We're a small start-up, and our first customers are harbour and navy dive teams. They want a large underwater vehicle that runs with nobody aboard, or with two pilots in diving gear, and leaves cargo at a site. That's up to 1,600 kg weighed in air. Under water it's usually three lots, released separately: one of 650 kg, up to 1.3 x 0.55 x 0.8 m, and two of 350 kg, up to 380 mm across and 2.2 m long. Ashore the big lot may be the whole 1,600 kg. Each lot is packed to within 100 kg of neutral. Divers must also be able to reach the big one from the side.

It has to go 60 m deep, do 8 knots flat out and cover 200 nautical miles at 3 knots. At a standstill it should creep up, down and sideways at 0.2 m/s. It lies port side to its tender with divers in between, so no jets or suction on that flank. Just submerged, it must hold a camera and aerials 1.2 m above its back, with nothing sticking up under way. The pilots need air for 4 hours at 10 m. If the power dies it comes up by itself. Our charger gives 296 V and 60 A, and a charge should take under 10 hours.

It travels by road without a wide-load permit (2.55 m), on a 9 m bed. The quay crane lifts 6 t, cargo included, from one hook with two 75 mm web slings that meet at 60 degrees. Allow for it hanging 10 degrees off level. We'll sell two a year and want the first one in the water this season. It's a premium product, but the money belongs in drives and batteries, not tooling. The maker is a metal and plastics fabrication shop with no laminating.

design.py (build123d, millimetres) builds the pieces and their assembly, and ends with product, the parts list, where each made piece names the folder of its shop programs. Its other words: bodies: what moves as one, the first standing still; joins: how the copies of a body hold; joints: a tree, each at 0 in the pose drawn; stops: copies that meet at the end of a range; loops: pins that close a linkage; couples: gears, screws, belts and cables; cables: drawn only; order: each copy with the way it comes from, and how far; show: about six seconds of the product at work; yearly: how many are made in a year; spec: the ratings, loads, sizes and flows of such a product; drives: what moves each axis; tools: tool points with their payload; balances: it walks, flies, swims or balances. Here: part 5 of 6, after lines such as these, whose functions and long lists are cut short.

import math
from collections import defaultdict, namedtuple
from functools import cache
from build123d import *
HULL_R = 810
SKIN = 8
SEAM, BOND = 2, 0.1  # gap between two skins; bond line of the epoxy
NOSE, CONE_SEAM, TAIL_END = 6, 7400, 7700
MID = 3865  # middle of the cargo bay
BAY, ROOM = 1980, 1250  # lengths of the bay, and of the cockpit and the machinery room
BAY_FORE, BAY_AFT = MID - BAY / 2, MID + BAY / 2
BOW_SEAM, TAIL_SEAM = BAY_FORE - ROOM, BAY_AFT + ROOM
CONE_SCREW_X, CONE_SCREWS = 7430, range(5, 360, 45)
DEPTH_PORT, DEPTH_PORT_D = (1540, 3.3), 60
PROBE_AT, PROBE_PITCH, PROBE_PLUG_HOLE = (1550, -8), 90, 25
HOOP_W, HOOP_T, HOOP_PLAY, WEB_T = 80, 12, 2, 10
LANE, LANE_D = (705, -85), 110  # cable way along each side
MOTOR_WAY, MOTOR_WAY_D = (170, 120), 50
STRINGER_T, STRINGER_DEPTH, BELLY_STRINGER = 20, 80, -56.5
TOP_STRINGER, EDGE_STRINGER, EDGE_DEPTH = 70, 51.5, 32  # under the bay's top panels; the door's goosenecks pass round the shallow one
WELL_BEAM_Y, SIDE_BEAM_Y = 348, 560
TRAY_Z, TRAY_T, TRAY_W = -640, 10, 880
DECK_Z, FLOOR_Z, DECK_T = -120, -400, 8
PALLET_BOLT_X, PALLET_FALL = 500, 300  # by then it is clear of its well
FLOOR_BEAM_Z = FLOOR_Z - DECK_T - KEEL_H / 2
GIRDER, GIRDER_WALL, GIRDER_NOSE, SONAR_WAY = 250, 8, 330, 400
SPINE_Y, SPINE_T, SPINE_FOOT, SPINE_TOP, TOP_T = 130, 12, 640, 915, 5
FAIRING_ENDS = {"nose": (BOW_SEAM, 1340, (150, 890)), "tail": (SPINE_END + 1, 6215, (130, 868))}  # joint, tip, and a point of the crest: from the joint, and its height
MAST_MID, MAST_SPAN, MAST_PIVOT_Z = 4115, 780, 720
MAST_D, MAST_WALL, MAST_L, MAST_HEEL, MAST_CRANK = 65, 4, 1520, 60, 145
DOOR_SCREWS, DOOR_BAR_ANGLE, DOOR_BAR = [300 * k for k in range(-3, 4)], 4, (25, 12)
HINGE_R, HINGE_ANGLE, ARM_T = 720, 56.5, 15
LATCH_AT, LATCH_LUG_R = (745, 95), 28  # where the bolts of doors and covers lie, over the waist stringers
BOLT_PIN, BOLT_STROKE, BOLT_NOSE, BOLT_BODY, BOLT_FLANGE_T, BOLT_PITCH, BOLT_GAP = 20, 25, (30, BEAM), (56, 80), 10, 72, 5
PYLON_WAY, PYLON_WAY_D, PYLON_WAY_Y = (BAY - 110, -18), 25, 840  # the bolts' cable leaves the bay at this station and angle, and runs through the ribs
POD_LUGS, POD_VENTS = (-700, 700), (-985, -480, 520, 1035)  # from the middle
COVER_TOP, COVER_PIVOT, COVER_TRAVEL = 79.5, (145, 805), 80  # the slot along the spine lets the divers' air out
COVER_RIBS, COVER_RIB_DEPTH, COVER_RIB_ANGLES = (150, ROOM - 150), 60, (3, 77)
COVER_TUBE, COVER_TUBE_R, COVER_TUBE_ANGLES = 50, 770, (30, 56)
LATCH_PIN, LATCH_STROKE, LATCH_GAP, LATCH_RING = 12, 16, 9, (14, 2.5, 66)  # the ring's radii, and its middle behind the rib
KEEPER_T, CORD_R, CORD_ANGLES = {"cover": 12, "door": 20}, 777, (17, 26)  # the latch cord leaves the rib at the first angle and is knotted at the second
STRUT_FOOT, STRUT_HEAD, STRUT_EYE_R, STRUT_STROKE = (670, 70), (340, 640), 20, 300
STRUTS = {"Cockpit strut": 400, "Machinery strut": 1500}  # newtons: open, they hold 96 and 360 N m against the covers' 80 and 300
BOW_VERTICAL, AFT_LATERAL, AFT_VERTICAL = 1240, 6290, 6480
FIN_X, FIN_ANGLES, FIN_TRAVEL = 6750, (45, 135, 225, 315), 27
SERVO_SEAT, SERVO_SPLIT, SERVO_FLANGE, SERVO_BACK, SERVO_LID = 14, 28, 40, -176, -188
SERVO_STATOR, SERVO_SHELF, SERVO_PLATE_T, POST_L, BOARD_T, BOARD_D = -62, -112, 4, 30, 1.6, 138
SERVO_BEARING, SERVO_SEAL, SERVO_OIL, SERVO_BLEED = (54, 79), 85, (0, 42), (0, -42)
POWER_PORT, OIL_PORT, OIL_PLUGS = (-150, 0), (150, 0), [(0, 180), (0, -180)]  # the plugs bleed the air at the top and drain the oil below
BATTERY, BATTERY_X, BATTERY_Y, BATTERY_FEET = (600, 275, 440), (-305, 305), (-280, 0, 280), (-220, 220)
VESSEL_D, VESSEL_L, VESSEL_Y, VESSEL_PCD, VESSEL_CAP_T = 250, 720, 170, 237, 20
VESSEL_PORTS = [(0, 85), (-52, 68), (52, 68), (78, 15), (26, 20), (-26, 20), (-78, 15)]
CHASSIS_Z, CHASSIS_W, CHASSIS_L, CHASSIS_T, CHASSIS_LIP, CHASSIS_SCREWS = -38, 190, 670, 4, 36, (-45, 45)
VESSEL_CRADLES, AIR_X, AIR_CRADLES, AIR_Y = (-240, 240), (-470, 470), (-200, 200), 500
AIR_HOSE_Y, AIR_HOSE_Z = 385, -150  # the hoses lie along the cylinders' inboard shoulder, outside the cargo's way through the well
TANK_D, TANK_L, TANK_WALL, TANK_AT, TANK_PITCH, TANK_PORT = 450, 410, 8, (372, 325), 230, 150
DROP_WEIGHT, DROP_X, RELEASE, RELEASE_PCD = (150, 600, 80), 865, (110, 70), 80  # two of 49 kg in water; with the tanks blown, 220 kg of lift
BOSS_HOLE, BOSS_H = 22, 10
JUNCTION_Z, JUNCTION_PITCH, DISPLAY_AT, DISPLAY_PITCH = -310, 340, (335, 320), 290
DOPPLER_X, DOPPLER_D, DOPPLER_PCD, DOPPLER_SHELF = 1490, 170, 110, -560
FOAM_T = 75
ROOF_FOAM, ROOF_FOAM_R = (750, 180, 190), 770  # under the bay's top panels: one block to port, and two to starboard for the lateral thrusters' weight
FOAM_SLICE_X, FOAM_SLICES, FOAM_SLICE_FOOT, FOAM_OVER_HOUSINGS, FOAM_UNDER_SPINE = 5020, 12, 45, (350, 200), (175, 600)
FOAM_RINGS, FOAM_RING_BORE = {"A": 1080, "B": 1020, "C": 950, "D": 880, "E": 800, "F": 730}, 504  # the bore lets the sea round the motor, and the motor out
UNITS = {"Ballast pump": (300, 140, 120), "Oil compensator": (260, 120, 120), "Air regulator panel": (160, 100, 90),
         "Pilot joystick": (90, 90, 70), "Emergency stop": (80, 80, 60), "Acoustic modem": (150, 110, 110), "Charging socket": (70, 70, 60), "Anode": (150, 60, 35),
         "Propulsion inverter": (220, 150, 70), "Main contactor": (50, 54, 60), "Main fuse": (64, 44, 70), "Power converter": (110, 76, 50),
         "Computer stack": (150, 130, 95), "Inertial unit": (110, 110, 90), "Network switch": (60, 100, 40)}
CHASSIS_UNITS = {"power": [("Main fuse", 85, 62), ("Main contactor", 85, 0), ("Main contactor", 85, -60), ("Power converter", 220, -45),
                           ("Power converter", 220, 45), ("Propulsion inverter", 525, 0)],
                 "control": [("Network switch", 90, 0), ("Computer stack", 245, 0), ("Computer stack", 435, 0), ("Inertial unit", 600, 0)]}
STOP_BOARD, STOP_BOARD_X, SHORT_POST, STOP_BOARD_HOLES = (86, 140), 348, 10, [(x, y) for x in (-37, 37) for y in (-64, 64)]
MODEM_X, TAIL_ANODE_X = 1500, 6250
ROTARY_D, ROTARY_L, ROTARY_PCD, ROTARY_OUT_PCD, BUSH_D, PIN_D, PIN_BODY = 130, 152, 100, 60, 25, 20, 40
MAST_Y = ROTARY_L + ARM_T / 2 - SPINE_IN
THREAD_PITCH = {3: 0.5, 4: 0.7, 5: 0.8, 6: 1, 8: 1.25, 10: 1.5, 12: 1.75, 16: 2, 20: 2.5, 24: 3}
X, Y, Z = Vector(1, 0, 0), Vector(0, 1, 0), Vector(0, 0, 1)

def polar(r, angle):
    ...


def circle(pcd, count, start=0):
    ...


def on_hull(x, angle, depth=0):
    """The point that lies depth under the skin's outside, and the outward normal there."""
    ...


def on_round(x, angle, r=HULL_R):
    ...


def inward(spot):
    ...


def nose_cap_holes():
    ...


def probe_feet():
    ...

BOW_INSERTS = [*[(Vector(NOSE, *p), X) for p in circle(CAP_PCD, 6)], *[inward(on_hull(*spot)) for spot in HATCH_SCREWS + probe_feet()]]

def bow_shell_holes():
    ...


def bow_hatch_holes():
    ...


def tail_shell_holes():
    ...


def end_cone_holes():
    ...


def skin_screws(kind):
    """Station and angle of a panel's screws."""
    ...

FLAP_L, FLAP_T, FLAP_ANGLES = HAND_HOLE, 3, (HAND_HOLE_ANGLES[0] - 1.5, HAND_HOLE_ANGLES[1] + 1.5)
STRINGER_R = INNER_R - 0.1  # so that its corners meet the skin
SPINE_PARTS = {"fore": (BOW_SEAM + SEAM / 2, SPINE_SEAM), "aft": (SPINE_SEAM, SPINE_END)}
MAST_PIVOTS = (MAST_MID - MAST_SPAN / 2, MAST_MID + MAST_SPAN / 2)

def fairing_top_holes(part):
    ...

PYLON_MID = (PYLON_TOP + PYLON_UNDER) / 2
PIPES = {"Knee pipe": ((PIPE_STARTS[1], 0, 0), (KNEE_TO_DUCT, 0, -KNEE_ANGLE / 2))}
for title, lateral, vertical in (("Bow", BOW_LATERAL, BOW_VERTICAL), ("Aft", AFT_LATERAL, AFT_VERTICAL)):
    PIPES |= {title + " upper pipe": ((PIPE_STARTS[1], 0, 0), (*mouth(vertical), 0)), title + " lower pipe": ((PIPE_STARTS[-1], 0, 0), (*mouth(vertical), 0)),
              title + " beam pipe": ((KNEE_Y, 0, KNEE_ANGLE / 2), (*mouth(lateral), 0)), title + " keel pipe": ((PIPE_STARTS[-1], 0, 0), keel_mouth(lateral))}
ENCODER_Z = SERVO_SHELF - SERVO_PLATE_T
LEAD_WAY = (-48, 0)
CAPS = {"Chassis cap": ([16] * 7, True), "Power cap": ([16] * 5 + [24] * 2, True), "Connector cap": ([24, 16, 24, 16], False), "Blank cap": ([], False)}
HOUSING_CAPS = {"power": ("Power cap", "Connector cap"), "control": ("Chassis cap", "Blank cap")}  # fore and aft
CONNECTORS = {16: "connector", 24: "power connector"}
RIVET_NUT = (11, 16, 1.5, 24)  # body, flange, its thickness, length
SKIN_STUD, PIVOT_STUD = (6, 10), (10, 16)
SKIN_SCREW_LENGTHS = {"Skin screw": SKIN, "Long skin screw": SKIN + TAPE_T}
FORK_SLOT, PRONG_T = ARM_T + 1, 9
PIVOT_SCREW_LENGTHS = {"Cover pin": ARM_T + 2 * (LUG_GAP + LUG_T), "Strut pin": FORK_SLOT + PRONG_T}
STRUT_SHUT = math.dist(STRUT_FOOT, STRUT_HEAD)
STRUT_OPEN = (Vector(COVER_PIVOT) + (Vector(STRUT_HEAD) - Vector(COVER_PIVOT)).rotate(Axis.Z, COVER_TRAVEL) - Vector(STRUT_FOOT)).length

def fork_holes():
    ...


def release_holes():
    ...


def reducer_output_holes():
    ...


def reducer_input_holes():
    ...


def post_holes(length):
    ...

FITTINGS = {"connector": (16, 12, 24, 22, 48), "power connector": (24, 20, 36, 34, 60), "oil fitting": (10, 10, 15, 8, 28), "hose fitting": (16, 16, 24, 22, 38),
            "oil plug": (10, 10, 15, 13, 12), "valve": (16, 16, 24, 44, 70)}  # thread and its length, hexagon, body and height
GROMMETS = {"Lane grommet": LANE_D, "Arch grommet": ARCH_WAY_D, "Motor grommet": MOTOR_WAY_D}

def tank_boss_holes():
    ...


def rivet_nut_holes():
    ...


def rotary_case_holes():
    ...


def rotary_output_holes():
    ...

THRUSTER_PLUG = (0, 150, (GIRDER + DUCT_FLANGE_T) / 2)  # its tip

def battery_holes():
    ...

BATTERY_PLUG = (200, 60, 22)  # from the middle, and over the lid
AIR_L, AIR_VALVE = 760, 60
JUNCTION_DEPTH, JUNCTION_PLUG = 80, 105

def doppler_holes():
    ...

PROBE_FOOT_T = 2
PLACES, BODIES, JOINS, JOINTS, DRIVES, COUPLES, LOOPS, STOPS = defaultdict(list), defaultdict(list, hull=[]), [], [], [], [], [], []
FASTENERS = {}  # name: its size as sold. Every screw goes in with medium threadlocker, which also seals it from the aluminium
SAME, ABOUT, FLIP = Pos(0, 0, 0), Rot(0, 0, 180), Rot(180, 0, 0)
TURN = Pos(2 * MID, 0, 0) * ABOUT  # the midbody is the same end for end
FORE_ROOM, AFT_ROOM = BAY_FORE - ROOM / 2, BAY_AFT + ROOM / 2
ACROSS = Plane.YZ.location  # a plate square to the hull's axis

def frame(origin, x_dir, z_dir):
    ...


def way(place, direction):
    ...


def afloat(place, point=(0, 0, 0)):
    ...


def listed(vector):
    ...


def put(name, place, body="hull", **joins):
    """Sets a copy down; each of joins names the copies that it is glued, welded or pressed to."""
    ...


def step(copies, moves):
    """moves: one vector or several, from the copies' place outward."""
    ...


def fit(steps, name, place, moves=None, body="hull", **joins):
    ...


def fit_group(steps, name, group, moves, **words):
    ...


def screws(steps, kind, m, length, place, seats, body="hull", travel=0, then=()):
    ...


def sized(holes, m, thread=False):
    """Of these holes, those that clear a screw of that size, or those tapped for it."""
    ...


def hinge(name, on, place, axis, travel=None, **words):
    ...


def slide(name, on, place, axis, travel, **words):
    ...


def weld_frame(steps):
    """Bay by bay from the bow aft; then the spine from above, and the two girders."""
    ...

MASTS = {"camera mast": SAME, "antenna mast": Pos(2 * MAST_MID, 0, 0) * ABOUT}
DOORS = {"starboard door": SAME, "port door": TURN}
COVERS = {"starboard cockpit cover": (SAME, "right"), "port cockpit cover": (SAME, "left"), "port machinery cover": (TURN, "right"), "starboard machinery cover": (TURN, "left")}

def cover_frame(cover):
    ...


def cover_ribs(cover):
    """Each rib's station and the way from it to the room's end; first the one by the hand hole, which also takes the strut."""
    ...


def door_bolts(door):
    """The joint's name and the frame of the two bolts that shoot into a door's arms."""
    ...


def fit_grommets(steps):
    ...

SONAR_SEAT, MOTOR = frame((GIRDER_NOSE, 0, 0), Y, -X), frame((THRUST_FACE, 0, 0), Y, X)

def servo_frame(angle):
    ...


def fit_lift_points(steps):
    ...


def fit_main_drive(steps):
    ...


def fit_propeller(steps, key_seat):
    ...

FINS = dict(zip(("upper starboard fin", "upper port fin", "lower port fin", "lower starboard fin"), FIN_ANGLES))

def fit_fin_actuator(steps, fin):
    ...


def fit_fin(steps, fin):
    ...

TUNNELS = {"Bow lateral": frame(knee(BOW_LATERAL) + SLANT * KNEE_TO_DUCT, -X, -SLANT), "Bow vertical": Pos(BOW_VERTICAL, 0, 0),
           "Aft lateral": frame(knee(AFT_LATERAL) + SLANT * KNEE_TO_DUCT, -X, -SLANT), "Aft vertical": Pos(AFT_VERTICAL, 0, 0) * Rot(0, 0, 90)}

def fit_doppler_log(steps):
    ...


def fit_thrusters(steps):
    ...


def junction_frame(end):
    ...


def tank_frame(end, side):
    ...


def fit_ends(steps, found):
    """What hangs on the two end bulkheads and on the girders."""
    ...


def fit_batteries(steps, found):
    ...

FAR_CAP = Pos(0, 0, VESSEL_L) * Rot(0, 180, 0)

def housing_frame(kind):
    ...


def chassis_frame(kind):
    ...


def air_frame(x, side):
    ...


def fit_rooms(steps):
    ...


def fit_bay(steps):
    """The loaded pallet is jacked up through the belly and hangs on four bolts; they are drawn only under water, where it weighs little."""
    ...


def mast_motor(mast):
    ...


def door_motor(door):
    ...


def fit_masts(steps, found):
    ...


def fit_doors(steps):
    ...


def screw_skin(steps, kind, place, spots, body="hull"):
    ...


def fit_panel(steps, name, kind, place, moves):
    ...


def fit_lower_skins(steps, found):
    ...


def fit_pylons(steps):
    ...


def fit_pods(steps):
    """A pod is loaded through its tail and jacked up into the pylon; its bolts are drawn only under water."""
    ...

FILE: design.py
def latch_frames(cover):
    """The joint's name and the frame of a cover's two slam bolts, first the one by the hand hole; x is the way that the cover opens."""
    opening = X.cross(Vector(0, *LATCH_AT) - Vector(0, *COVER_PIVOT))
    return {f"{cover} latch {k}": cover_frame(cover) * frame((x - out * ARM_T / 2, *LATCH_AT), opening, -X * out) for k, (x, out) in enumerate(cover_ribs(cover), 1)}


def fit_cover_frame(steps, cover):
    place, weldment = cover_frame(cover), []
    at_rib = [place * Pos(x, 0, 0) * ACROSS for x in COVER_RIBS]
    ribs, along = [fit(weldment, "Cover rib", at_rib[0], body=cover)], way(place, X * 30)
    tubes = [fit(weldment, "Cover tube", at_rib[0] * Pos(*polar(COVER_TUBE_R, a), ARM_T / 2), along, cover, weld=ribs[0]) for a in COVER_TUBE_ANGLES]
    seat, out = on_round(ROOM / 2, DOOR_BAR_ANGLE, STRINGER_R)
    bar = fit(weldment, "Cover bar", place * frame(seat, X, out), along, cover, weld=ribs[0])
    ribs.append(fit(weldment, "Cover rib", at_rib[1], along, cover, weld=[*tubes, bar]))
    for rib, at in zip(ribs, at_rib):
        fit(weldment, "Pivot bush", at * Pos(*COVER_PIVOT, -ARM_T / 2), along, cover, press=rib)
    k = COVER_RIBS.index(cover_ribs(cover)[0][0])
    fit(weldment, "Pivot bush", at_rib[k] * Pos(*STRUT_HEAD, -ARM_T / 2), along, cover, press=ribs[k])
    for k in range(FOAM_SLICES * ("machinery" in cover)):
        slice_place = Pos(FOAM_SLICE_X + (k + 0.5) * FOAM_T, 0, 0) * (ABOUT if "port" in cover else SAME) * ACROSS
        fit(weldment, "Foam slice", slice_place, way(place, on_round(0, sum(COVER_TUBE_ANGLES) / 2)[1] * -100), cover, glue=tubes)
    fit_group(steps, cover + " frame", weldment, way(place, on_round(0, 10)[1] * 900))
    for x, out in cover_ribs(cover):
        pin = place * frame((x - out * PIVOT_SCREW_LENGTHS["Cover pin"] / 2, *COVER_PIVOT), Y, X * out)
        fit(steps, "Cover pin", pin, way(pin, Z * 60))
        fit(steps, "Lock nut", pin * FLIP, way(pin, -Z * 20))


def fit_strut(steps, cover, found):
    """Rod down. It lifts the cover, holds it open, and is its stop there."""
    place, (x, out), name = cover_frame(cover), cover_ribs(cover)[0], cover.split()[1].capitalize() + " strut"
    foot, head = Vector(x, *STRUT_FOOT), Vector(x, *STRUT_HEAD)
    ends = {"rod": place * frame(foot, head - foot, X * out), "tube": place * frame(head, foot - head, X * out)}
    fit(steps, "Pivot bush", ends["rod"] * Pos(0, 0, -ARM_T / 2), way(place, X * out * 30), press=found["foot", cover])
    rod, tube = [put(f"{name} {part}", end, f"{cover} {part}") for part, end in ends.items()]
    steps.append(step([rod, tube], [way(place, move) for move in (X.cross(head - foot).normalized() * 60, X * out * 48, on_round(0, 30)[1] * 700)]))
    for part, end in ends.items():
        fit(steps, "Strut pin", end * Pos(0, 0, -FORK_SLOT / 2), way(end, Z * 45), f"{cover} {part}")
    hinge(cover + " rod", "hull", place * Pos(foot), X)
    slide(cover + " tube", cover + " rod", ends["rod"], X, [0, round(STRUT_OPEN - STRUT_SHUT, 2)])
    LOOPS.append({"between": [cover + " tube", cover], "at": afloat(place, head), "axis": listed(way(place, X))})
    STOPS.append({"joint": cover, "at": COVER_TRAVEL, "between": [tube, rod]})
    return [tube, rod]


def fit_covers(steps, found):
    for cover, (_, hand) in COVERS.items():
        place, latches, leaf = cover_frame(cover), latch_frames(cover), []
        fit_cover_frame(steps, cover)
        strut = fit_strut(steps, cover, found)
        hinge(cover, "hull", place * Pos(ROOM / 2, *COVER_PIVOT), X, [0, COVER_TRAVEL], after=dict.fromkeys(latches, LATCH_STROKE), holds_by=strut)
        for name, seat in latches.items():
            unit = [put("Latch case", seat, cover), put("Latch bolt", seat, name)]
            steps.append(step(unit, way(seat, Z * 40)))
            slide(name, cover, seat, Z, [0, LATCH_STROKE], holds_by=unit)
        panel = fit(leaf, hand.capitalize() + " upper panel", place, body=cover)
        start = HOOP_W / 2 + 1 if hand == "right" else ROOM - HOOP_W / 2 - 1 - FLAP_L
        fit(leaf, "Hand hole back", place * Pos(start, 0, 0), way(place, on_round(0, 23)[1] * -30), cover, glue=panel)
        fit_group(steps, cover + " skin", leaf, way(place, on_round(0, 40)[1] * 100))
        screw_skin(steps, "upper", place, skin_screws("upper"), cover)


def fit_upper_skins(steps, found):
    length, depth, width = ROOF_FOAM
    for side, half in ((1, -1), (1, 1), (-1, 1)):
        place = Pos(MID + half * (length + SEAM) / 2, 0, 0) * (SAME if side > 0 else ABOUT) * Rot(TOP_STRINGER, 0, 0)
        fit(steps, "Roof foam", place * Pos(0, ROOF_FOAM_R - depth / 2, -(STRINGER_T + width) / 2), way(place, Y * 300), glue=found["stringer", MID, side, TOP_STRINGER])
    for door, end in DOORS.items():
        place, leaf, spots = end * Pos(BAY_FORE, 0, 0), [], skin_screws("door")
        fit_panel(steps, "Bay top panel", "bay top", place, way(end, on_round(0, 60)[1] * 100))
        fit(leaf, "Door skin", place, body=door)
        seat, out = on_round(BAY / 2, DOOR_BAR_ANGLE, STRINGER_R)
        fit(leaf, "Door bar", place * frame(seat, X, out), way(end, -out * 30), door)
        screw_skin(leaf, "door", place, spots[:len(DOOR_SCREWS)], door)
        fit_group(steps, door + " skin", leaf, way(end, on_round(0, 25)[1] * 100))
        screw_skin(steps, "door", place, spots[len(DOOR_SCREWS):], door)
    for part in SPINE_PARTS:
        place = Pos(0, 0, SPINE_TOP)
        fit(steps, part.capitalize() + " fairing top", place, Z * 30)
        screws(steps, "Countersunk", 5, 12, place, fairing_top_holes(part))


def fit_bow_and_tail(steps):
    bow, tail = [], []
    nose, shell = fit(bow, "Bow shell", SAME), fit(tail, "Tail shell", SAME)
    for a in CONE_SCREWS:
        (seat, out), strap = on_hull(CONE_SCREW_X, a, SKIN + 0.05), []
        cleat = fit(strap, "Cone cleat", Pos(CONE_SCREW_X, 0, 0) * Rot(a, 0, 0), glue=shell)
        fit(strap, "Insert", frame(seat, X.cross(out), out), out * 20, press=cleat)  # every insert is knurled and melted in
        fit_group(tail, cleat.lower(), strap, on_round(0, a)[1] * -60)
    for at, along in BOW_INSERTS:
        fit(bow, "Small insert", Plane(at + along * 0.05, z_dir=-along).location, -along * 20, press=nose)
    fit_group(steps, "bow shell", bow, -X * 1700)
    screws(steps, "Countersunk", 6, 20, SAME, sized(bow_shell_holes(), 6))
    fit_group(steps, "tail shell", tail, X * 1800)
    screws(steps, "Countersunk", 6, 20, SAME, sized(tail_shell_holes(), 6))
    fit(steps, "End cone", SAME, X * 450)
    screws(steps, "Countersunk", 6, 16, SAME, sized(end_cone_holes(), 6))
    place = frame((NOSE, 0, 0), Y, -X)
    fit(steps, "Nose cap", place, -X * 30)
    screws(steps, "Countersunk", 5, 12, place, nose_cap_holes())
    fit(steps, "Bow hatch", SAME, on_round(0, 45)[1] * 50)
    screws(steps, "Button", 5, 8, SAME, bow_hatch_holes())
    seat, out = on_round(*DEPTH_PORT, HULL_R - 2)
    fit(steps, "Depth sensor", frame(seat, X, out), out * 100, glue=nose)
    fit(steps, "Speed probe", Pos(PROBE_AT[0], 0, 0) * Rot(PROBE_AT[1], 0, 0), Y * 50)
    screws(steps, "Button", 5, 8, SAME, [inward(on_hull(*spot, -PROBE_FOOT_T)) for spot in probe_feet()])
    fit(steps, "Fairing nose", Pos(BOW_SEAM, 0, 0) * ABOUT, Z * 50, glue=nose)
    fit(steps, "Fairing tail", Pos(FAIRING_ENDS["tail"][0], 0, 0), Z * 50, glue=shell)


def build():
    steps = []
    found = weld_frame(steps)
    fit_grommets(steps)
    fit_lift_points(steps)
    key_seat = fit_main_drive(steps)
    for fin in FINS:
        fit_fin_actuator(steps, fin)
    fit_doppler_log(steps)
    fit_thrusters(steps)
    fit_ends(steps, found)
    fit_batteries(steps, found)
    fit_masts(steps, found)
    fit_rooms(steps)
    fit_bay(steps)
    fit_lower_skins(steps, found)
    fit_pylons(steps)
    fit_doors(steps)
    fit_covers(steps, found)
    fit_upper_skins(steps, found)
    fit_bow_and_tail(steps)
    for fin in FINS:
        fit_fin(steps, fin)
    fit_propeller(steps, key_seat)
    fit_pods(steps)
    return steps


ORDER = build()


# ======== What each piece is made of, or sold as

HULL_PAINT, POD_PAINT, PROPELLER_PAINT, FRAME_PAINT = "#2b2d36 paint", "#b4b4c0 paint", "#e6e2e4 paint", "#3a3c42 paint"
PLATE, ALLOY, STAINLESS = "aluminium 5052-H32", "aluminium 6061-T6", "stainless steel 316"
MADE = {
    ("ABS", HULL_PAINT): ["Bow shell", "Bow hatch", "Nose cap", "Tail shell", "End cone", "Lower shell", "Right upper panel", "Left upper panel",
                          "Bay side panel", "Bay top panel", "Door skin", "Screwed fin half", "Plain fin half", "Fairing nose", "Fairing tail",
                          "Port fore pylon cap", "Starboard fore pylon cap", "Port aft pylon cap", "Starboard aft pylon cap"],
    ("ABS", POD_PAINT): ["Pod tube", "Pod nose", "Pod tail"],
    ("ABS", "black plastic"): ["Pod sleeve", "Lid sleeve", "Pod saddle"],
    ("ASA", "black plastic"): ["Cone cleat"],
    (PLATE, FRAME_PAINT): ["Bow bulkhead half", "Stern bulkhead half", "Bay frame half", "Room stringer", "Bay stringer", "Battery tray", "Sonar plate", "Doppler shelf",
                           "Fin ring plate", "Thrust bulkhead", "Actuator seat", "Cockpit deck", "Machinery deck", "Cargo floor", "Cradle", "Clamp arch", "Seat", "Door arm", "Mast crank",
                           "Bow brace", "Tail brace", "Tunnel brace", "Edge stringer", "Pallet plate", "Door keeper", "Cover keeper", "Cover rib", "Strut foot", "Thruster seat", "Thruster bracket"],
    (PLATE, HULL_PAINT): ["Fore spine plate", "Aft spine plate", "Fore fairing top", "Aft fairing top", "Tunnel guard", "Pipe flange", "Cover lug",
                          "Pylon top", "Pylon end top", "Pylon rib", "Pylon foot", "Pod keeper"],
    (PLATE, "aluminium"): ["Sensor plate", "Power chassis", "Control chassis", "Chassis rib"],
    (ALLOY, FRAME_PAINT): ["End hoop", "Bay hoop", "Deck beam", "Floor beam", "Keel beam", "Spine tie", "Bow girder", "Tail girder", "Door tube", "Door bar", "Mast tube",
                           "Well beam", "Well tie", "Pallet beam", "Pallet tie", "Cover tube", "Cover bar"],
    ("mild steel S235", FRAME_PAINT): ["Drop weight"],
    (ALLOY, HULL_PAINT): ["Side rail", "Pylon beam", "Pylon end", *PIPES],
    (ALLOY, PROPELLER_PAINT): ["Propeller hub", "Propeller blade", "Spinner"],
    (ALLOY, "dark grey anodised aluminium"): ["Front shield", "Encoder cover", "Motor housing", "Rear shield", "Stern tube", "Bearing carrier", "Actuator housing", "Actuator cover",
                                              "Actuator lid", "Housing tube", "Chassis cap", "Power cap", "Connector cap", "Blank cap", "Pod lug", "Lift roller"],
    (ALLOY, "aluminium"): ["Rotor hub", "Rotor sleeve"],
    (STAINLESS, "stainless steel"): ["Propeller shaft", "Propeller washer", "Output hub", "Sensing rod", "Lift cheek", "Lift pin", "Hinge pin", "Pod post"],
    ("stainless steel 17-4PH", "stainless steel"): ["Fin stock"],
    ("acetal (POM)", "white plastic"): ["Hinge bush", "Well guide"],
    ("PP", "#d8d6cc plastic"): ["Tank shell", "Tank back", "Tank front"],
    ("foam", "#e0c860 plastic"): ["Foam slice", "Foam block", "Roof foam", "Foam disc", "Pod bulkhead", *["Foam ring " + size for size in FOAM_RINGS]],
    ("rubber EPDM", "black rubber"): ["Mast rest", "Hand hole back"],
    ("FR4", "green"): ["Fin driver board", "Stop board"],
}


def thread(m, start, end, male=False):
    return {"male": male, "d": m, "pitch": THREAD_PITCH[m], "from": listed(Vector(start)), "to": listed(Vector(end))}


def sold(what, material, finish, grams, holes=(), stud=None):
    """holes: its tapped holes; stud: size and length of a thread that points down from its origin."""
    threads = [thread(h.tap, h.at, h.at + h.along * h.thread) for h in holes] + ([thread(stud[0], (0, 0, 0), (0, 0, -stud[1]), True)] if stud else [])
    return {"bought": what, "material": material, "finish": finish, "grams": grams, **({"threads": threads} if threads else {})}


MAIN_MOTOR, FIN_MOTOR = "frameless torque motor 400 x 150, bore 280, 600 N m, 300 V 100 A", "frameless torque motor 115 x 25, bore 72, 4.3 N m, 48 V, Hall sensors"
REDUCER, TAPER_BEARING = "strain wave reducer, hollow unit 40, 100 to 1, 265 N m, bore 46", "taper roller bearing 30212, 60 x 110 x 23.75"
FIN_ENCODER, SHAFT_ENCODER = "oil-proof absolute magnetic encoder, ring 41 x 15, with read head, 5 V", "oil-proof absolute magnetic encoder, ring 81 x 40, with read head, 5 V"
THRUSTER, ROTARY = "tunnel thruster 160, brushless with driver, 300 V 1.2 kW, 250 N", "subsea rotary actuator 130, 48 V 80 W, 200 N m, with torque limit, brake, hand release and end sensors"
FACE_SEAL = "balanced mechanical face seal 58, EN 12756, silicon carbide on silicon carbide, FKM bellows, 16 bar"
NEEDLE_BEARING = "needle roller bearing NKI 75/25, normal clearance, 75 x 105 x 25"
ELECTRIC_BOLT = "subsea linear actuator with a locking bolt of 20, stroke 25, 48 V 30 W, 600 N, self-locking, with hand release, end sensors and through plug"
LATCH = "spring slam bolt M20, bevelled pin 12, stroke 16, 15 N, with pull ring, A4"
CASED, ANODISED = "aluminium", "black anodised aluminium"
BOUGHT = {
    "Main motor stator": sold(MAIN_MOTOR, "laminated silicon steel", "steel", 44000),
    "Main motor windings": sold(MAIN_MOTOR, "copper, potted", "copper", 7000),
    "Main motor rotor": sold(MAIN_MOTOR, "steel ring with neodymium magnets", "nickel", 23000),
    "Fin motor stator": sold(FIN_MOTOR, "laminated silicon steel", "steel", 549),
    "Fin motor windings": sold(FIN_MOTOR, "copper, potted", "copper", 370),
    "Fin motor rotor": sold(FIN_MOTOR, "steel ring with neodymium magnets", "nickel", 367),
    "Reducer housing": sold(REDUCER, "alloy steel", "grey steel", 5236),
    "Reducer output": sold(REDUCER, "bearing steel", "bright steel", 1540, reducer_output_holes()),
    "Reducer input": sold(REDUCER, "alloy steel", "bright steel", 660, reducer_input_holes()),
    "Taper bearing cup": sold(TAPER_BEARING, "bearing steel 100Cr6", "ground steel", 290),
    "Taper bearing cone": sold(TAPER_BEARING, "bearing steel 100Cr6", "ground steel", 590),
    "Fin encoder ring": sold(FIN_ENCODER, "steel", "blackened steel", 112),
    "Fin encoder reader": sold(FIN_ENCODER, "zinc die casting", "zinc", 32),
    "Shaft encoder ring": sold(SHAFT_ENCODER, "steel", "blackened steel", 384),
    "Shaft encoder reader": sold(SHAFT_ENCODER, "zinc die casting", "zinc", 32),
    "Shaft seal head": sold(FACE_SEAL, STAINLESS, "stainless steel", 280),
    "Shaft seal seat": sold(FACE_SEAL, "silicon carbide in an FKM cup", "black rubber", 60),
    "Needle bearing inner ring": sold(NEEDLE_BEARING, "bearing steel 100Cr6", "ground steel", 240),
    "Needle bearing outer ring": sold(NEEDLE_BEARING, "bearing steel 100Cr6", "ground steel", 460),
    "Rod bush": sold("plain polymer bush 15 x 17 x 4", "acetal (POM)", "white plastic", 0.3),
    "Pivot bush": sold("plain polymer bush 12 x 14 x 15", "acetal (POM)", "white plastic", 0.9),
    "Fin stock seal": sold("rotary shaft seal 70 x 90 x 10, type A, FKM", "rubber FKM", "black rubber", 48),
    "Rotor key": sold("parallel key DIN6885 A 18 x 11 x 100", "steel C45", "steel", 149),
    "Propeller key": sold("parallel key DIN6885 A 14 x 9 x 90, A4", STAINLESS, "stainless steel", 87),
    "Circlip": sold("shaft circlip DIN 471 40 x 1.75, stainless", "stainless spring steel 301", "stainless steel", 6) | {"flexible": True},
    "Eye bolt": sold("eye bolt DIN580 M8, 140 kg, A4", STAINLESS, "stainless steel", 47, stud=(8, 13)),
    "Rivet nut": sold("blind rivet nut M8, flat head, closed end, with a seal under the head, sheet 6-9, A4", STAINLESS, "stainless steel", 12, rivet_nut_holes()),
    "Fin spacer": sold("spacer sleeve 16 x 8.4 x 10, A4", STAINLESS, "stainless steel", 12),
    "Wave spring": sold("nested wave spring 92 x 109, 8 turns of 1.3, 4 waves, free length 16, 9.3 kN at 12", "spring steel", "steel", 220),
    "Lift shim": sold("support washer DIN 988 40 x 50 x 3, A4", STAINLESS, "stainless steel", 17),
    "Rail sleeve": sold("spacer sleeve 10 x 6.4 x 8, A4", STAINLESS, "stainless steel", 3),
    "Pylon sleeve": sold("spacer sleeve 18 x 13 x 8, A4", STAINLESS, "stainless steel", 8),
    "Hoop tape": sold("self-adhesive sponge tape 80 x 2, EPDM, pierced at the screws", "rubber EPDM", "black rubber", 130),
    **{name: sold(f"low wide-head shoulder screw 8 x {length}, M6, with locking patch, A4 blackened", STAINLESS, "blackened steel", 10, stud=SKIN_STUD) for name, length in SKIN_SCREW_LENGTHS.items()},
    **{name: sold(f"shoulder screw ISO 7379 12 x {length:g}, M10, A4", STAINLESS, "stainless steel", round(24 + 0.9 * length), stud=PIVOT_STUD) for name, length in PIVOT_SCREW_LENGTHS.items()},
    "Lock nut": {"bought": "ISO7040 M10", "material": STAINLESS, "finish": "stainless steel"},
    "Latch case": sold(LATCH, STAINLESS, "stainless steel", 110, stud=(20, ARM_T)),
    "Latch bolt": sold(LATCH, STAINLESS, "stainless steel", 85),
    **{f"{name} {part}": sold(f"gas spring with forks 14/28, stroke {STRUT_STROKE}, length {STRUT_OPEN:.0f}, {newtons} N, with a friction brake that holds it where it is left, stainless", STAINLESS, "stainless steel", grams, fork_holes())
       for name, newtons in STRUTS.items() for part, grams in (("tube", 620), ("rod", 850))},
    "Lock washer": sold("wedge lock washer pair M20, 21.4 x 30.7 x 3, A4", STAINLESS, "stainless steel", 8),
    "Insert": {"bought": "INSERT M6x8"},
    "Small insert": {"bought": "INSERT M5x6"},
    "Mast plug": sold("ribbed rubber plug with a cable hole, for a 57 bore", "rubber EPDM", "black rubber", 45),
    **{name: sold(f"open rubber grommet for a {hole} hole in 10 plate", "rubber EPDM", "black rubber", round(hole / 7)) for name, hole in GROMMETS.items()},
    "Tank boss": sold("spin-weld tank boss with a stainless M16 insert", "PP", "#d8d6cc plastic", 40, tank_boss_holes()),
    "Anode": sold("bolt-on zinc hull anode", "zinc", "zinc", 2300),
    "Long post": sold("male-female hexagon standoff M3 x 30 + 8, brass", "brass", "brass", 6, post_holes(POST_L), (3, 8)),
    "Short post": sold("male-female hexagon standoff M3 x 10 + 6, brass", "brass", "brass", 2, post_holes(SHORT_POST), (3, 6)),
    "Connector": sold("subsea bulkhead connector M16, 600 V 60 A, with its face seal and moulded plug", STAINLESS, "black rubber", 110, stud=FITTINGS["connector"][:2]),
    "Power connector": sold("subsea power connector M24, 600 V, 3 x 150 A and 8 x 25 A, with its face seal and moulded plug", STAINLESS, "black rubber", 380, stud=FITTINGS["power connector"][:2]),
    "Oil fitting": sold("hose fitting M10 for 6 mm oil hose, with its face seal", STAINLESS, "stainless steel", 28, stud=FITTINGS["oil fitting"][:2]),
    "Oil plug": sold("hexagon screw plug M10, with its face seal", STAINLESS, "stainless steel", 20, stud=FITTINGS["oil plug"][:2]),
    "Hose fitting": sold("swivel elbow M16 for 12 mm hose, with a tail for a dip hose and its face seal", STAINLESS, "stainless steel", 110, stud=FITTINGS["hose fitting"][:2]),
    "Valve": sold("subsea solenoid vent valve M16, 24 V 8 W, with air inlet, a tail for a riser, 0.2 bar relief and face seal", STAINLESS, "stainless steel", 620, stud=FITTINGS["valve"][:2]),
    "Thruster duct": sold(THRUSTER, CASED, ANODISED, 7800),
    "Thruster rotor": sold(THRUSTER, CASED, ANODISED, 700),
    "Rotary actuator case": sold(ROTARY, CASED, ANODISED, 5400, rotary_case_holes()),
    "Rotary actuator output": sold(ROTARY, STAINLESS, "stainless steel", 1100, rotary_output_holes()),
    "Electric bolt case": sold(ELECTRIC_BOLT, STAINLESS, "stainless steel", 1300),
    "Electric bolt pin": sold(ELECTRIC_BOLT, "duplex stainless steel", "stainless steel", 185),
    "Weight release": sold("fail-safe subsea release magnet 110, permanent, 3 kN, 48 V, with its own cell, timer and depth switch", STAINLESS, "stainless steel", 4200, release_holes()),
    "Battery": sold("pressure-tolerant lithium-polymer battery 296 V 12.3 kWh, with fuse, contactor, protection board, insulation monitor and thermistors", "oil-filled plastic case", "#c8a020 plastic", 117000, battery_holes()),
    "Air cylinder": sold("fibre-wrapped air cylinder 30 l, 300 bar, with valve and rubber jacket, filled", "aluminium and carbon fibre", "#9aa0a6 paint", 34000),
    "Junction box": sold("oil-filled subsea junction box, 12 ways, 300 V 150 A, with fuses", CASED, ANODISED, 6500),
    "Display": sold("sealed diver's display 12 inch, 24 V 20 W", CASED, ANODISED, 4800),
    "Sonar": sold("forward-looking sonar, 24 V 60 W", CASED, "black rubber", 14000),
    "Doppler log": sold("Doppler velocity log 300 kHz, 24 V 12 W", CASED, ANODISED, 8500, doppler_holes()),
    "Depth sensor": sold("flush depth sensor 10 bar, 24 V", STAINLESS, "blackened steel", 480),
    "Speed probe": sold("electromagnetic speed and conductivity probe, 24 V 2 W", "polyurethane", "black plastic", 420),
    "Camera head": sold("mast-head camera, sealed, 24 V 10 W", CASED, HULL_PAINT, 1500),
    "Antenna head": sold("mast-head antenna for GPS, satellite and data radio, 24 V 15 W", "glass laminate", HULL_PAINT, 1100),
    "Ballast pump": sold("subsea ballast and trim pump, 20 l/min, with sea inlet, valve block and a non-return outlet for blowing, 48 V 400 W", STAINLESS, "stainless steel", 14000),
    "Oil compensator": sold("oil compensator 2 l, 0.3 bar, with manifold", "acetal", "black plastic", 3600),
    "Air regulator panel": sold("air regulator and manifold, 300 bar, with 8 breathing outlets and 2 demand and blow valves, opened by hand or at 24 V", STAINLESS, "stainless steel", 5200),
    "Pilot joystick": sold("sealed three-axis joystick, 24 V", CASED, ANODISED, 1100),
    "Emergency stop": sold("sealed emergency stop station, two NC contacts, 24 V", "polycarbonate", "#c0281e plastic", 450),
    "Charging socket": sold("subsea charging socket 300 V 60 A, dead until mated, with its cap", STAINLESS, "black rubber", 900),
    "Acoustic modem": sold("acoustic modem and diver telephone, 24 V 40 W", CASED, "black rubber", 2300),
    "Propulsion inverter": sold("three-phase inverter 300 V 150 A, with precharge", CASED, "aluminium", 3400),
    "Main contactor": sold("sealed contactor 450 V 200 A, coil 24 V", "polyamide", "black plastic", 300),
    "Main fuse": sold("fuse block 500 V: 125 A for each bank, 25 A for each of four branches", "ceramic", "white plastic", 420),
    "Power converter": sold("isolated two-way converter 300 V to 48 V 2000 W and 24 V 300 W, with current sharing and enable", CASED, "aluminium", 900),
    "Computer stack": sold("PC/104 stack of six computers, 24 V 45 W", CASED, "aluminium", 1900),
    "Inertial unit": sold("fibre-optic inertial navigation unit, 24 V 12 W", CASED, "#2a4f8f paint", 1500),
    "Network switch": sold("Ethernet switch and CAN gateway, 24 V 6 W", CASED, "aluminium", 260),
}
PIECES = {name: {"folder": name.lower().replace(" ", "_"), "material": material, "finish": finish} for (material, finish), names in MADE.items() for name in names}
PIECES |= BOUGHT | {name: {"bought": size, **({"material": "rubber NBR"} if "ORING" in size else {"material": STAINLESS, "finish": "stainless steel"})} for name, size in FASTENERS.items()}


# ======== Cables and hoses

CABLES, BEND, LEAD_BEND = [], 4, 3  # bends, in diameters; the second is that of the fine-stranded main leads
BANK_CABLE, MAIN_LEAD, MAIN_LEAD_Z = 14, 9, 118  # the packs' cable; and a single core of 25 mm2, with its height over the chassis
POWER, SIGNAL, OIL, WATER, AIR = "#e06010 rubber", "black rubber", "#c8b060 plastic", "#2060b0 rubber", "#d8c020 rubber"


def lay(d, finish, *corners, place=SAME, lead=(), bodies=(), bend=BEND):
    """Straight runs between the corners, with a bend at each; lead: points that come first, on another body; bodies: those of its points, if not the hull."""
    points = [Vector(afloat(place, corner)) for corner in corners]
    ways = [(b - a).normalized() for a, b in zip(points, points[1:])]
    through = [(points[0], ways[0])]
    for corner, before, after in zip(points[1:], ways, ways[1:]):
        cut = bend * d * math.tan(math.radians(before.get_angle(after)) / 2)
        through += [(corner - before * cut, before), (corner + after * cut, after)] * (cut > 0.5)
    through.append((points[-1], ways[-1]))
    CABLES.append({"d": d, "finish": finish, "through": [*lead, *[[body, listed(point), listed(heading)] for body, (point, heading) in zip(bodies or ["hull"] * len(through), through)]]})


def lane(side, slot, *stations):
    """Points along the cable way of one side; slot: across and up from its middle."""
    return [(x, side * (LANE[0] + slot[0]), LANE[1] + slot[1]) for x in stations]


def to_cap(kind, port, x, far=False):
    """The last corner, at station x, and the plug of a housing's connector."""
    height = FITTINGS[CONNECTORS[CAPS[HOUSING_CAPS[kind][far]][0][port]]][4]
    plug = (housing_frame(kind) * (FAR_CAP if far else SAME) * Pos(*VESSEL_PORTS[port], -VESSEL_CAP_T - height)).position
    return [(x, plug.Y, plug.Z), plug]


def from_box(end, y, row, lead):
    """The plug of a junction box in its upper (1) or lower (-1) row, and the first corner."""
    x = (junction_frame(end) * Pos(0, 0, JUNCTION_PLUG)).position.X
    return [(x + u * math.copysign(lead, x - MID), y, JUNCTION_Z + 35 * row) for u in (0, 1)]


def into(place, point, lead):
    """The last corner and the end of a run that arrives along the z of place; lead is negative if it arrives against it."""
    return [(place * Pos(Vector(point) - Z * back)).position for back in (lead, 0)]


# Stations in the bow at which a cable or a hose enters the side of a tank's fitting; the stern's mirror them
TANK_FACE = BOW_SEAM - WEB_T / 2 - RIVET_NUT[2] - TANK_L - BOSS_H
VALVE_PLUG_X, VALVE_AIR_X, ELBOW_X = TANK_FACE - 60, TANK_FACE - 43, TANK_FACE - 26
VALVE_Z, ELBOW_Z, VALVE_R, ELBOW_R = TANK_AT[1] + TANK_PORT, TANK_AT[1] - TANK_PORT, FITTINGS["valve"][3] / 2, FITTINGS["hose fitting"][3] / 2


def to_valve(x, side):
    return [(x, side * TANK_AT[0], z) for z in (300, VALVE_Z - VALVE_R)]


def to_elbow(x, side):
    return [(x, side * y, ELBOW_Z) for y in (540, TANK_AT[0] + ELBOW_R)]


def to_thruster(tunnel):
    return [(TUNNELS[tunnel] * Pos(Vector(THRUSTER_PLUG) + Y * lead)).position for lead in (45, 0)]


def lay_batteries():
    z, (dx, dy, _) = TRAY_Z + BATTERY[2] + BATTERY_PLUG[2], BATTERY_PLUG
    inner, outer = BATTERY_X[1] - dx - 25, BATTERY_X[1] + dx
    for room, first in ((FORE_ROOM, -1), (AFT_ROOM, 1)):
        for y in BATTERY_Y:
            lay(BANK_CABLE, POWER, (room - inner, y + dy, z), (room - 45, y + dy, z), (room + 45, y - dy, z), (room + inner, y - dy, z))
        for side, y0, y1 in zip((first, -first), BATTERY_Y, BATTERY_Y[1:]):
            lay(BANK_CABLE, POWER, (room + side * outer, y0 + side * dy + 22, z), (room + side * outer, y1 + side * dy - 22, z))
    gap, y = BAY_FORE - 25, BATTERY_Y[0] + dy
    lay(BANK_CABLE, POWER, (FORE_ROOM + outer + 25, y, z), (gap, y, z), (gap, y - 120, LANE[1]), *lane(-1, (0, 0), gap, 4975), (4975, -400, LANE[1]), *to_cap("power", 6, 4975))
    gap, y = BAY_AFT + 25, BATTERY_Y[0] - dy
    lay(BANK_CABLE, POWER, (AFT_ROOM - outer - 25, y, z), (gap, y, z), *to_cap("power", 5, gap))
    gap, y, over = BOW_SEAM + 25, BATTERY_Y[2] - dy, DECK_Z + 15  # the free end of the fore bank, up before the deck's edge to the charging socket
    lay(BANK_CABLE, POWER, (FORE_ROOM - outer - 25, y, z), (gap, y, z), (gap, y + 120, over), (gap, 410, over), (FORE_ROOM - 495, 515, over))


def lay_bow():
    lay(14, POWER, *from_box(SAME, -125, 1, 75), *lane(-1, (0, 28), 1440, 4950), (4950, -400, -57), *to_cap("power", 1, 4950))
    lay(8, SIGNAL, *from_box(SAME, 125, -1, 65), *lane(1, (0, -28), 1450, 4990), (4990, 400, -100), *to_cap("control", 3, 4990))
    lay(10, POWER, *from_box(SAME, 25, 1, 85), (1430, 25, -170), (1380, 195, -170), (BOW_VERTICAL, 195, -120), *to_thruster("Bow vertical"))
    lay(10, POWER, *from_box(SAME, 25, -1, 115), (1400, 200, -270), (1150, 320, -90), *to_thruster("Bow lateral"))
    lay(8, SIGNAL, *from_box(SAME, -75, -1, 75), (1380, -115, -345), (1100, -115, -345), (850, 0, -146), (SONAR_WAY, 0, -146), (SONAR_WAY, 0, 0), (GIRDER_NOSE + 30, 0, 0))
    lay(8, SIGNAL, *from_box(SAME, -25, -1, 75), (1440, -25, -420), *into(Pos(DOPPLER_X, 0, DOPPLER_SHELF), (0, 0, 35), -50))
    lay(6, SIGNAL, *from_box(SAME, -25, 1, 50), (1465, -25, -190), (MODEM_X, -145, -170), (MODEM_X, -145, 180), (MODEM_X, -55, 180))
    lay(5, SIGNAL, *from_box(SAME, 125, 1, 35), (1480, 560, -200), (1480, 600, 30), *[on_round(*DEPTH_PORT, r)[0] for r in (660, HULL_R - 70.5)])
    lay(5, SIGNAL, *from_box(SAME, 75, -1, 95), (1420, 660, -220), (PROBE_AT[0], 700, -190), *[on_round(*PROBE_AT, r)[0] for r in (772, HULL_R - 1)])
    for side in (1, -1):
        lay(5, SIGNAL, *from_box(SAME, side * 75, 1, 115), (1380, side * 230, -210), (VALVE_PLUG_X, side * 230, -210), *to_valve(VALVE_PLUG_X, side))
    screen = BOW_SEAM + 45
    lay(8, SIGNAL, *from_box(SAME, -125, -1, 45), (1470, -320, -345), (1560, -600, -200), (1560, -650, 330), (1560, -500, 590), (1560, -335, 600), (screen, -335, 600), (screen, -335, 425))
    lay(8, SIGNAL, (screen, -200, 390), (screen, 200, 390))

def lay_midbody():
    lay(6, SIGNAL, (2230, -25, -90), (2400, -25, -90), *lane(-1, (-28, -5), 2400, 4915), (4915, -300, -90), *to_cap("power", 4, 4915))
    lay(6, SIGNAL, (2045, 30, -90), (2070, 30, -90), (2110, 62, -90), (2400, 62, -90), *lane(1, (28, -5), 2400, 4950), (4950, 400, -70), *to_cap("control", 4, 4950))
    lay(10, POWER, *to_cap("power", 3, 5000)[::-1], *to_cap("control", 6, 5000))
    lay(10, POWER, *to_cap("power", 3, 5970, True)[::-1], (5970, -248, 230), (5970, 330, 230), (5970, 500, -30), (5830, 500, -30))
    plug = lambda place: into(place * Rot(0, -90, 0), (60, 0, ROTARY_D / 2 + 20), -50)[::-1]
    lay(8, POWER, *plug(door_motor("starboard door")), (4790, 250, 360), (5005, 200, 360), *to_cap("power", 2, 5005))
    lay(8, POWER, *plug(door_motor("port door")), (2940, -200, 470), (3000, -95, 560), (4985, -95, 560), (4985, -95, 300), *to_cap("power", 0, 4985))
    lay(8, POWER, *plug(mast_motor("camera mast")), (3590, -58, 575), (3900, 95, 575), (4925, 95, 575), (4925, 95, 400), *to_cap("control", 2, 4925))
    lay(8, POWER, *plug(mast_motor("antenna mast")), (4640, 58, 575), (4900, 58, 575), (4900, 58, 300), *to_cap("control", 5, 4900))
    for (mast, end), rest in zip(MASTS.items(), ([(4960, 75, 540), (4960, 75, 400), *to_cap("control", 0, 4960)], [(4945, -55, 540), *to_cap("control", 1, 4945)])):
        heel, x = MAST_PIVOTS[0] - MAST_HEEL, MAST_PIVOTS[0] - 235
        tube = [[mast, afloat(end, (heel + u, MAST_Y, MAST_PIVOT_Z + MAST_CRANK)), listed(way(end, -X))] for u in (MAST_L - 50, -10)]
        drop = [(end * Pos(x, MAST_Y, z)).position for z in (600, 540)]  # the loop between heel and drop takes up the fold
        lay(8, SIGNAL, *drop, (drop[1].X + 90, rest[0][1], 540), *rest, lead=tube)
    for k, (x, side) in enumerate((x, side) for x in AIR_X for side in (1, -1)):
        valve, beside = (air_frame(x, side) * Pos(0, 0, AIR_L / 2 + AIR_VALVE / 2)).position, 15 * (x > 0)
        shoulder = Vector(valve.X, side * (AIR_HOSE_Y - beside), AIR_HOSE_Z)
        lay(8, AIR, valve + (shoulder - valve).normalized() * 18, shoulder, (2990 + beside, shoulder.Y, AIR_HOSE_Z),
            (2920 + beside, side * (35 - 20 * (x > 0)), -70), (2660, side * (35 - 20 * (x > 0)), -70))


def lay_stern():
    lay(18, POWER, *to_cap("power", 0, 6000, True)[::-1], (6400, -MOTOR_WAY[0], MOTOR_WAY[1]), (6540, *POWER_PORT), *into(MOTOR, (*POWER_PORT, -FITTINGS["power connector"][4]), 100))
    lay(6, SIGNAL, *to_cap("power", 1, 5980, True)[::-1], (6060, -MOTOR_WAY[0], 136), (6405, -MOTOR_WAY[0], 136), (6545, -150, 18), (6680, -150, 18), *into(MOTOR, (0, 0, -62), 85))
    lay(14, POWER, *to_cap("power", 2, 6010, True)[::-1], (6010, -400, -85), (6010, -560, -85), *lane(-1, (0, -35), 6010, 6300), *from_box(TURN, -125, 1, 60)[::-1])
    lay(10, POWER, *from_box(TURN, 125, -1, 45), (6260, 190, -250), (AFT_LATERAL, 230, -120), *to_thruster("Aft lateral"))
    lay(10, POWER, *from_box(TURN, 25, 1, 105), (6370, 195, -200), (6370, 195, 160), (6290, 100, 160), *to_thruster("Aft vertical"))
    for k, angle in enumerate(FIN_ANGLES):
        place, (side, row) = servo_frame(angle), [math.copysign(1, c) for c in polar(1, angle)]
        rise = [(6300, 190, -215 + 15 * row), (6300, 300, -55 + 15 * row)] if side > 0 else [(6300, -290, -285 + 35 * row)]  # to starboard, over the lateral thruster
        lay(10, POWER, *from_box(TURN, side * 75, row, 85), *rise, (6550, side * 390, 45 * row), (6670, side * 340, 45 * row),
            *into(place, (0, 0, SERVO_LID - FITTINGS["connector"][4]), 65))
        lay(3, POWER, (LEAD_WAY[0] - 2, 0, SERVO_STATOR - 31.5), (LEAD_WAY[0] - 2, 0, ENCODER_Z - POST_L), place=place)
        lay(3, SIGNAL, (33, 0, ENCODER_Z - 10), (33, 0, ENCODER_Z - POST_L), place=place)
        lay(5, POWER, (0, 0, ENCODER_Z - POST_L - BOARD_T), (0, 0, SERVO_BACK), place=place)
        z = -18 + 12 * k
        lay(8, OIL, (5810, -530, -59 + z), (5880, -530, -59 + z), *lane(-1, (-42 + 11 * k, -15), 6050, 6375), (6520, -440, z), (6650, -420, z), (6700, -200, z),
            *into(place, (*SERVO_OIL, SERVO_LID - FITTINGS["oil fitting"][4]), 120))
    lay(8, OIL, (5410, -530, -59), (5470, -530, -59), *lane(-1, (25, -20), 5470, 6360), (6500, -420, -70), (6650, -380, -70), (6680, -100, -70), *into(MOTOR, (*OIL_PORT, -FITTINGS["oil fitting"][4]), 130))
    for u, v in circle(10, 3):  # the three phases, in the oil
        lay(8, POWER, (*POWER_PORT, 20), (*POWER_PORT, 42), (-169, 0, 64), place=MOTOR * Pos(u, v))
    lay(3, SIGNAL, (53, 0, 16), (53, 0, 3.5), (7, 0, 3.5), (0, 0, -2), place=MOTOR)
    for side in (1, -1):
        x = 2 * MID - VALVE_PLUG_X
        lay(5, SIGNAL, *from_box(TURN, side * 25, -1, 70), (6285, side * 170, -240), (6285, side * 230, -30), (x, side * 230, -30), *to_valve(x, side))


def lay_tank_water():
    """From the pump's valve block to each tank; inside, a weighted dip hose lies on the bottom and a riser floats at the top."""
    for side in (1, -1):
        across, x = [(5910, 530, -59), *lane(1, (0, -35), 6020)] if side > 0 else [(6055, 530, -90), (6040, 300, -60), (6040, -560, -40), *lane(-1, (22, -32), 6040)], 2 * MID - ELBOW_X
        lay(14, WATER, (5830, 530, across[0][2]), *across, (6400, *across[-1][1:]), (x, side * 600, -100), *to_elbow(x, side))
    over = [(1100, 680, -85), (1100, 540, ELBOW_Z), (1100, -230, ELBOW_Z), *[(ELBOW_X, y, ELBOW_Z) for y in (-300, ELBOW_R - TANK_AT[0])]]
    for z, rest in ((-59, [(ELBOW_X, 680, -59), *to_elbow(ELBOW_X, 1)]), (-85, over)):
        lay(14, WATER, (5530, 530, z), (5440, 530, z), (5330, 680, z), *rest)
    inside, wall = TANK_L - TANK_WALL, TANK_D / 2 - TANK_WALL - 7
    for place in [tank_frame(end, side) for end in (SAME, TURN) for side in (1, -1)]:
        for up, finish in ((-1, WATER), (1, AIR)):
            lay(12, finish, (0, up * TANK_PORT, inside), (0, up * TANK_PORT, inside - 40), (0, up * wall, inside - 130), (0, up * wall, TANK_L / 2), place=place)


def lay_tank_air():
    """Air at the sea's pressure follows the water in each pair of tanks, so their walls bear no more than the valves' relief; the same hose blows them."""
    y, fore, aft = TANK_AT[0], VALVE_AIR_X, 2 * MID - VALVE_AIR_X
    lay(8, AIR, (2625, 50, -60), *lane(1, (8, 25), 2625, fore), (fore, 560, VALVE_Z), (fore, y + VALVE_R, VALVE_Z))
    lay(8, AIR, (2645, 50, -60), *lane(1, (8, 25), 2645, 5980), *lane(1, (25, -20), 6060, 6360), (aft, 620, -60), (aft, 600, 280), (aft, 480, VALVE_Z), (aft, y + VALVE_R, VALVE_Z))
    for valve, bend in ((fore, 1110), (aft, 6590)):
        half = [(valve, y - VALVE_R, VALVE_Z), (valve, 260, VALVE_Z), (bend, 180, 420)]
        lay(8, AIR, *half, *[(x, -u, z) for x, u, z in half[::-1]])


def lay_releases():
    """From the stern box: down each side a chain through the bolts of the door, the pallet and the pod; and one through both weight releases to the blow valves."""
    ends, z, r = (MID - BAY / 2 + 25, MID + BAY / 2 - 25), FLOOR_BEAM_Z, BOLT_BODY[0] / 2
    for (door, end), side in zip(DOORS.items(), (1, -1)):
        fore, aft = sorted((place * Pos(0, 0, -BOLT_BODY[1])).position.X for place in door_bolts(door).values())
        y, inner, low = side * LATCH_AT[0], side * 690, side * (WELL_BEAM_Y + 80)
        lay(6, POWER, *from_box(TURN, side * 125, side, 35), (6250, side * 300, -60), (6140, side * 480, -60), *lane(side, (30, 25), 6140, aft + 100),
            (aft + 20, inner, -60), (aft + 20, inner, LATCH_AT[1]), (aft + 20, y - side * r, LATCH_AT[1]))
        lay(6, POWER, (aft, y, LATCH_AT[1]), (fore, y, LATCH_AT[1]))
        lay(6, POWER, (fore - 20, y - side * r, LATCH_AT[1]), (fore - 20, side * 650, LATCH_AT[1]), (ends[0], side * 640, 0), (ends[0], low, -330), (ends[0], low, z), (MID - PALLET_BOLT_X - r, low, z))
        lay(6, POWER, (MID - PALLET_BOLT_X + r, low, z), (MID + PALLET_BOLT_X - r, low, z))
        near, far = MID + POD_LUGS[1], MID + POD_LUGS[0]
        turn, out = ends[1] + 10, BAY_FORE + PYLON_WAY[0]
        lead = [(MID + PALLET_BOLT_X + r, low, z), (turn, low, z), (turn, low, -340), (turn, side * 700, PYLON_MID)]
        lay(6, POWER, *lead, *[(end * Pos(x, y, PYLON_MID)).position for x, y in ((out, 700), (out, PYLON_WAY_Y), (near + r, PYLON_WAY_Y))])
        lay(6, POWER, (near - r, PYLON_WAY_Y, PYLON_MID), (far + r, PYLON_WAY_Y, PYLON_MID), place=end)
    z, over = FLOOR_Z - DECK_T - RELEASE[1] / 2, FLOOR_Z + 30
    plug = lambda k, side: [(ends[k], side * 100, z), *[(MID + (2 * k - 1) * DROP_X, side * y, z) for y in (100, RELEASE[0] / 2)]]
    lay(6, POWER, *from_box(TURN, -25, 1, 50), (6265, -25, -200), (6265, 180, -170), (6250, 300, -80), (6145, 480, -85), *lane(1, (0, 0), 6145, ends[1]), (ends[1], 100, -330), *plug(1, 1))
    lay(6, POWER, *plug(1, -1)[::-1], (ends[1], -100, over), (ends[1], -500, over), (ends[1], -500, z), (ends[0], -500, z), (ends[0], -500, over), (ends[0], -100, over), *plug(0, -1))
    lay(6, SIGNAL, *plug(0, 1)[::-1], (ends[0], 100, -45), (2550, 100, -45), (2550, 50, -45))


def lay_latch_cords():
    """Tied to the far bolt's ring, through the near one's, and out through the rib in a bight behind the hand hole: a pull inside or outside draws both bolts."""
    ring, wire, middle = LATCH_RING
    for cover in COVERS:
        (near, near_seat), (far, far_seat) = latch_frames(cover).items()
        place, (x, out) = cover_frame(cover), cover_ribs(cover)[0]
        first, second = (polar(CORD_R, a) for a in CORD_ANGLES)
        rings = [(far_seat * Pos(0, 0, middle + ring + wire)).position, *[(near_seat * Pos(u, 0, middle)).position for u in (-18, 24)]]
        bight = [(place * Pos(x + out * u, *spot)).position for u, spot in ((-22, first), (60, first), (60, second), (-ARM_T / 2, second))]
        lay(3, "#c0281e rubber", *rings, *bight, bodies=[far, *[near] * 4, *[cover] * 7])


def lay_housings():
    """Looms over the chassis, from a connector or a unit's top to another's."""
    for kind, looms in LOOMS.items():
        tops = [(x, y, UNITS[name][2]) for name, x, y in CHASSIS_UNITS[kind]] + [(STOP_BOARD_X, 0, SHORT_POST + BOARD_T)]
        for k, (d, *ends) in enumerate(looms):
            runs, high = [], MAIN_LEAD_Z if d == MAIN_LEAD else (92 if kind == "power" else 116) + 4 * (k % 5)
            for end, other in zip(ends, ends[::-1]):
                if isinstance(end, str):  # f or a: the fore or the aft cap, and the port's number
                    (y, z), x, lead = VESSEL_PORTS[int(end[1])], *((-27, 45) if end[0] == "f" else (VESSEL_L - 11, -45))
                    y *= 1 if end[0] == "f" else -1
                    rise = {"a2": 2.5, "a3": 2.5, "f3": 1.5 * (kind == "power")}.get(end)  # over the nearest unit
                    runs.append([(x + u, y, z - CHASSIS_Z) for u in (0, lead)] + ([(x + rise * lead, y * 0.8, high)] if rise else []))
                else:
                    x, y, z = Vector(tops[end[0]]) + Vector(*end[1:])
                    runs.append([(x, y, z), (x, y, high)])
            lay(d, POWER if d > 3 else SIGNAL, *runs[0], *runs[1][::-1], place=chassis_frame(kind), bend=LEAD_BEND if d == MAIN_LEAD else BEND)


# Diameter and both ends: a connector, or a unit's number on its chassis with the terminal's offset
LOOMS = {"power": [
    # Both banks through their fuses and the two contactors to the inverter; from it the motor and its encoder
    (MAIN_LEAD, "f6", (0, -24, -12)), (MAIN_LEAD, "f5", (0, -24, 4)), (MAIN_LEAD, (0, -10, -14), (1, 16, 0)), (MAIN_LEAD, (0, -10, 0), (2, 0, -5)),
    (MAIN_LEAD, (1, 10, -10), (5, -90, 12)), (MAIN_LEAD, (2, 12, 5), (5, -90, -48)), (MAIN_LEAD, (5, 90, 0), "a0"), (3, (5, 90, 36), "a1"),
    # Fused branches: the converters ahead of the contactors, the two junction boxes behind them
    (4, (0, 24, -12), (3, -40, 0)), (4, (0, 24, 4), (4, -40, 0)), (4, (1, 0, 14), (0, 2, -14)), (4, (2, 0, 14), (0, 2, 0)), (4, (0, 12, -14), "f1"), (4, (0, 12, 0), "a2"),
    # Stop board: 24 V, stop button, watchdog, both coils, and the enable of both converters
    (3, (4, 40, -12), (6, 0, 50)), (3, "f4", (6, -20, -50)), (3, "f3", (6, -20, 50)), (3, (6, 20, -50), (1, -10, -10)), (3, (6, 0, -50), (2, -10, 10)),
    (3, (6, 20, 50), (4, 40, 0)), (3, (4, 40, 0), (3, 40, 0)),
    # 48 and 24 V, from the two converters in parallel
    (5, (3, -20, 24), (4, -20, -24)), (4, (3, 0, 12), "f1"), (4, (3, 20, -12), "f0"), (4, (4, 0, 12), "f2"), (4, (4, 20, -12), "f3"), (5, (3, 45, 12), "a2"), (4, (4, 45, 12), "a3"),
    # CAN, from the control housing to the inverter, and on to the doors, the stern box and the pump
    (3, "f3", (5, -90, 36)), (3, (5, -80, 24), "f0"), (3, (5, -70, 36), "f2"), (3, (5, 60, -24), "a2"), (3, (5, 50, -36), "a3")],
    "control": [*[(3, f"f{port}", (0, 10, 12 * port - 36)) for port in range(7)], (3, (0, 25, 15), (1, -60, 12)), (3, (1, 60, -12), (2, -60, -12)), (3, (2, 60, 12), (3, 0, 0)),
                (3, (1, -60, -36), "f6")]}  # the last is the watchdog's contact
lay_batteries()
lay_bow()
lay_midbody()
lay_stern()
lay_tank_water()
lay_tank_air()
lay_releases()
lay_latch_cords()
lay_housings()


def copies(name, piece):
    return [place * piece for place in PLACES[name]]
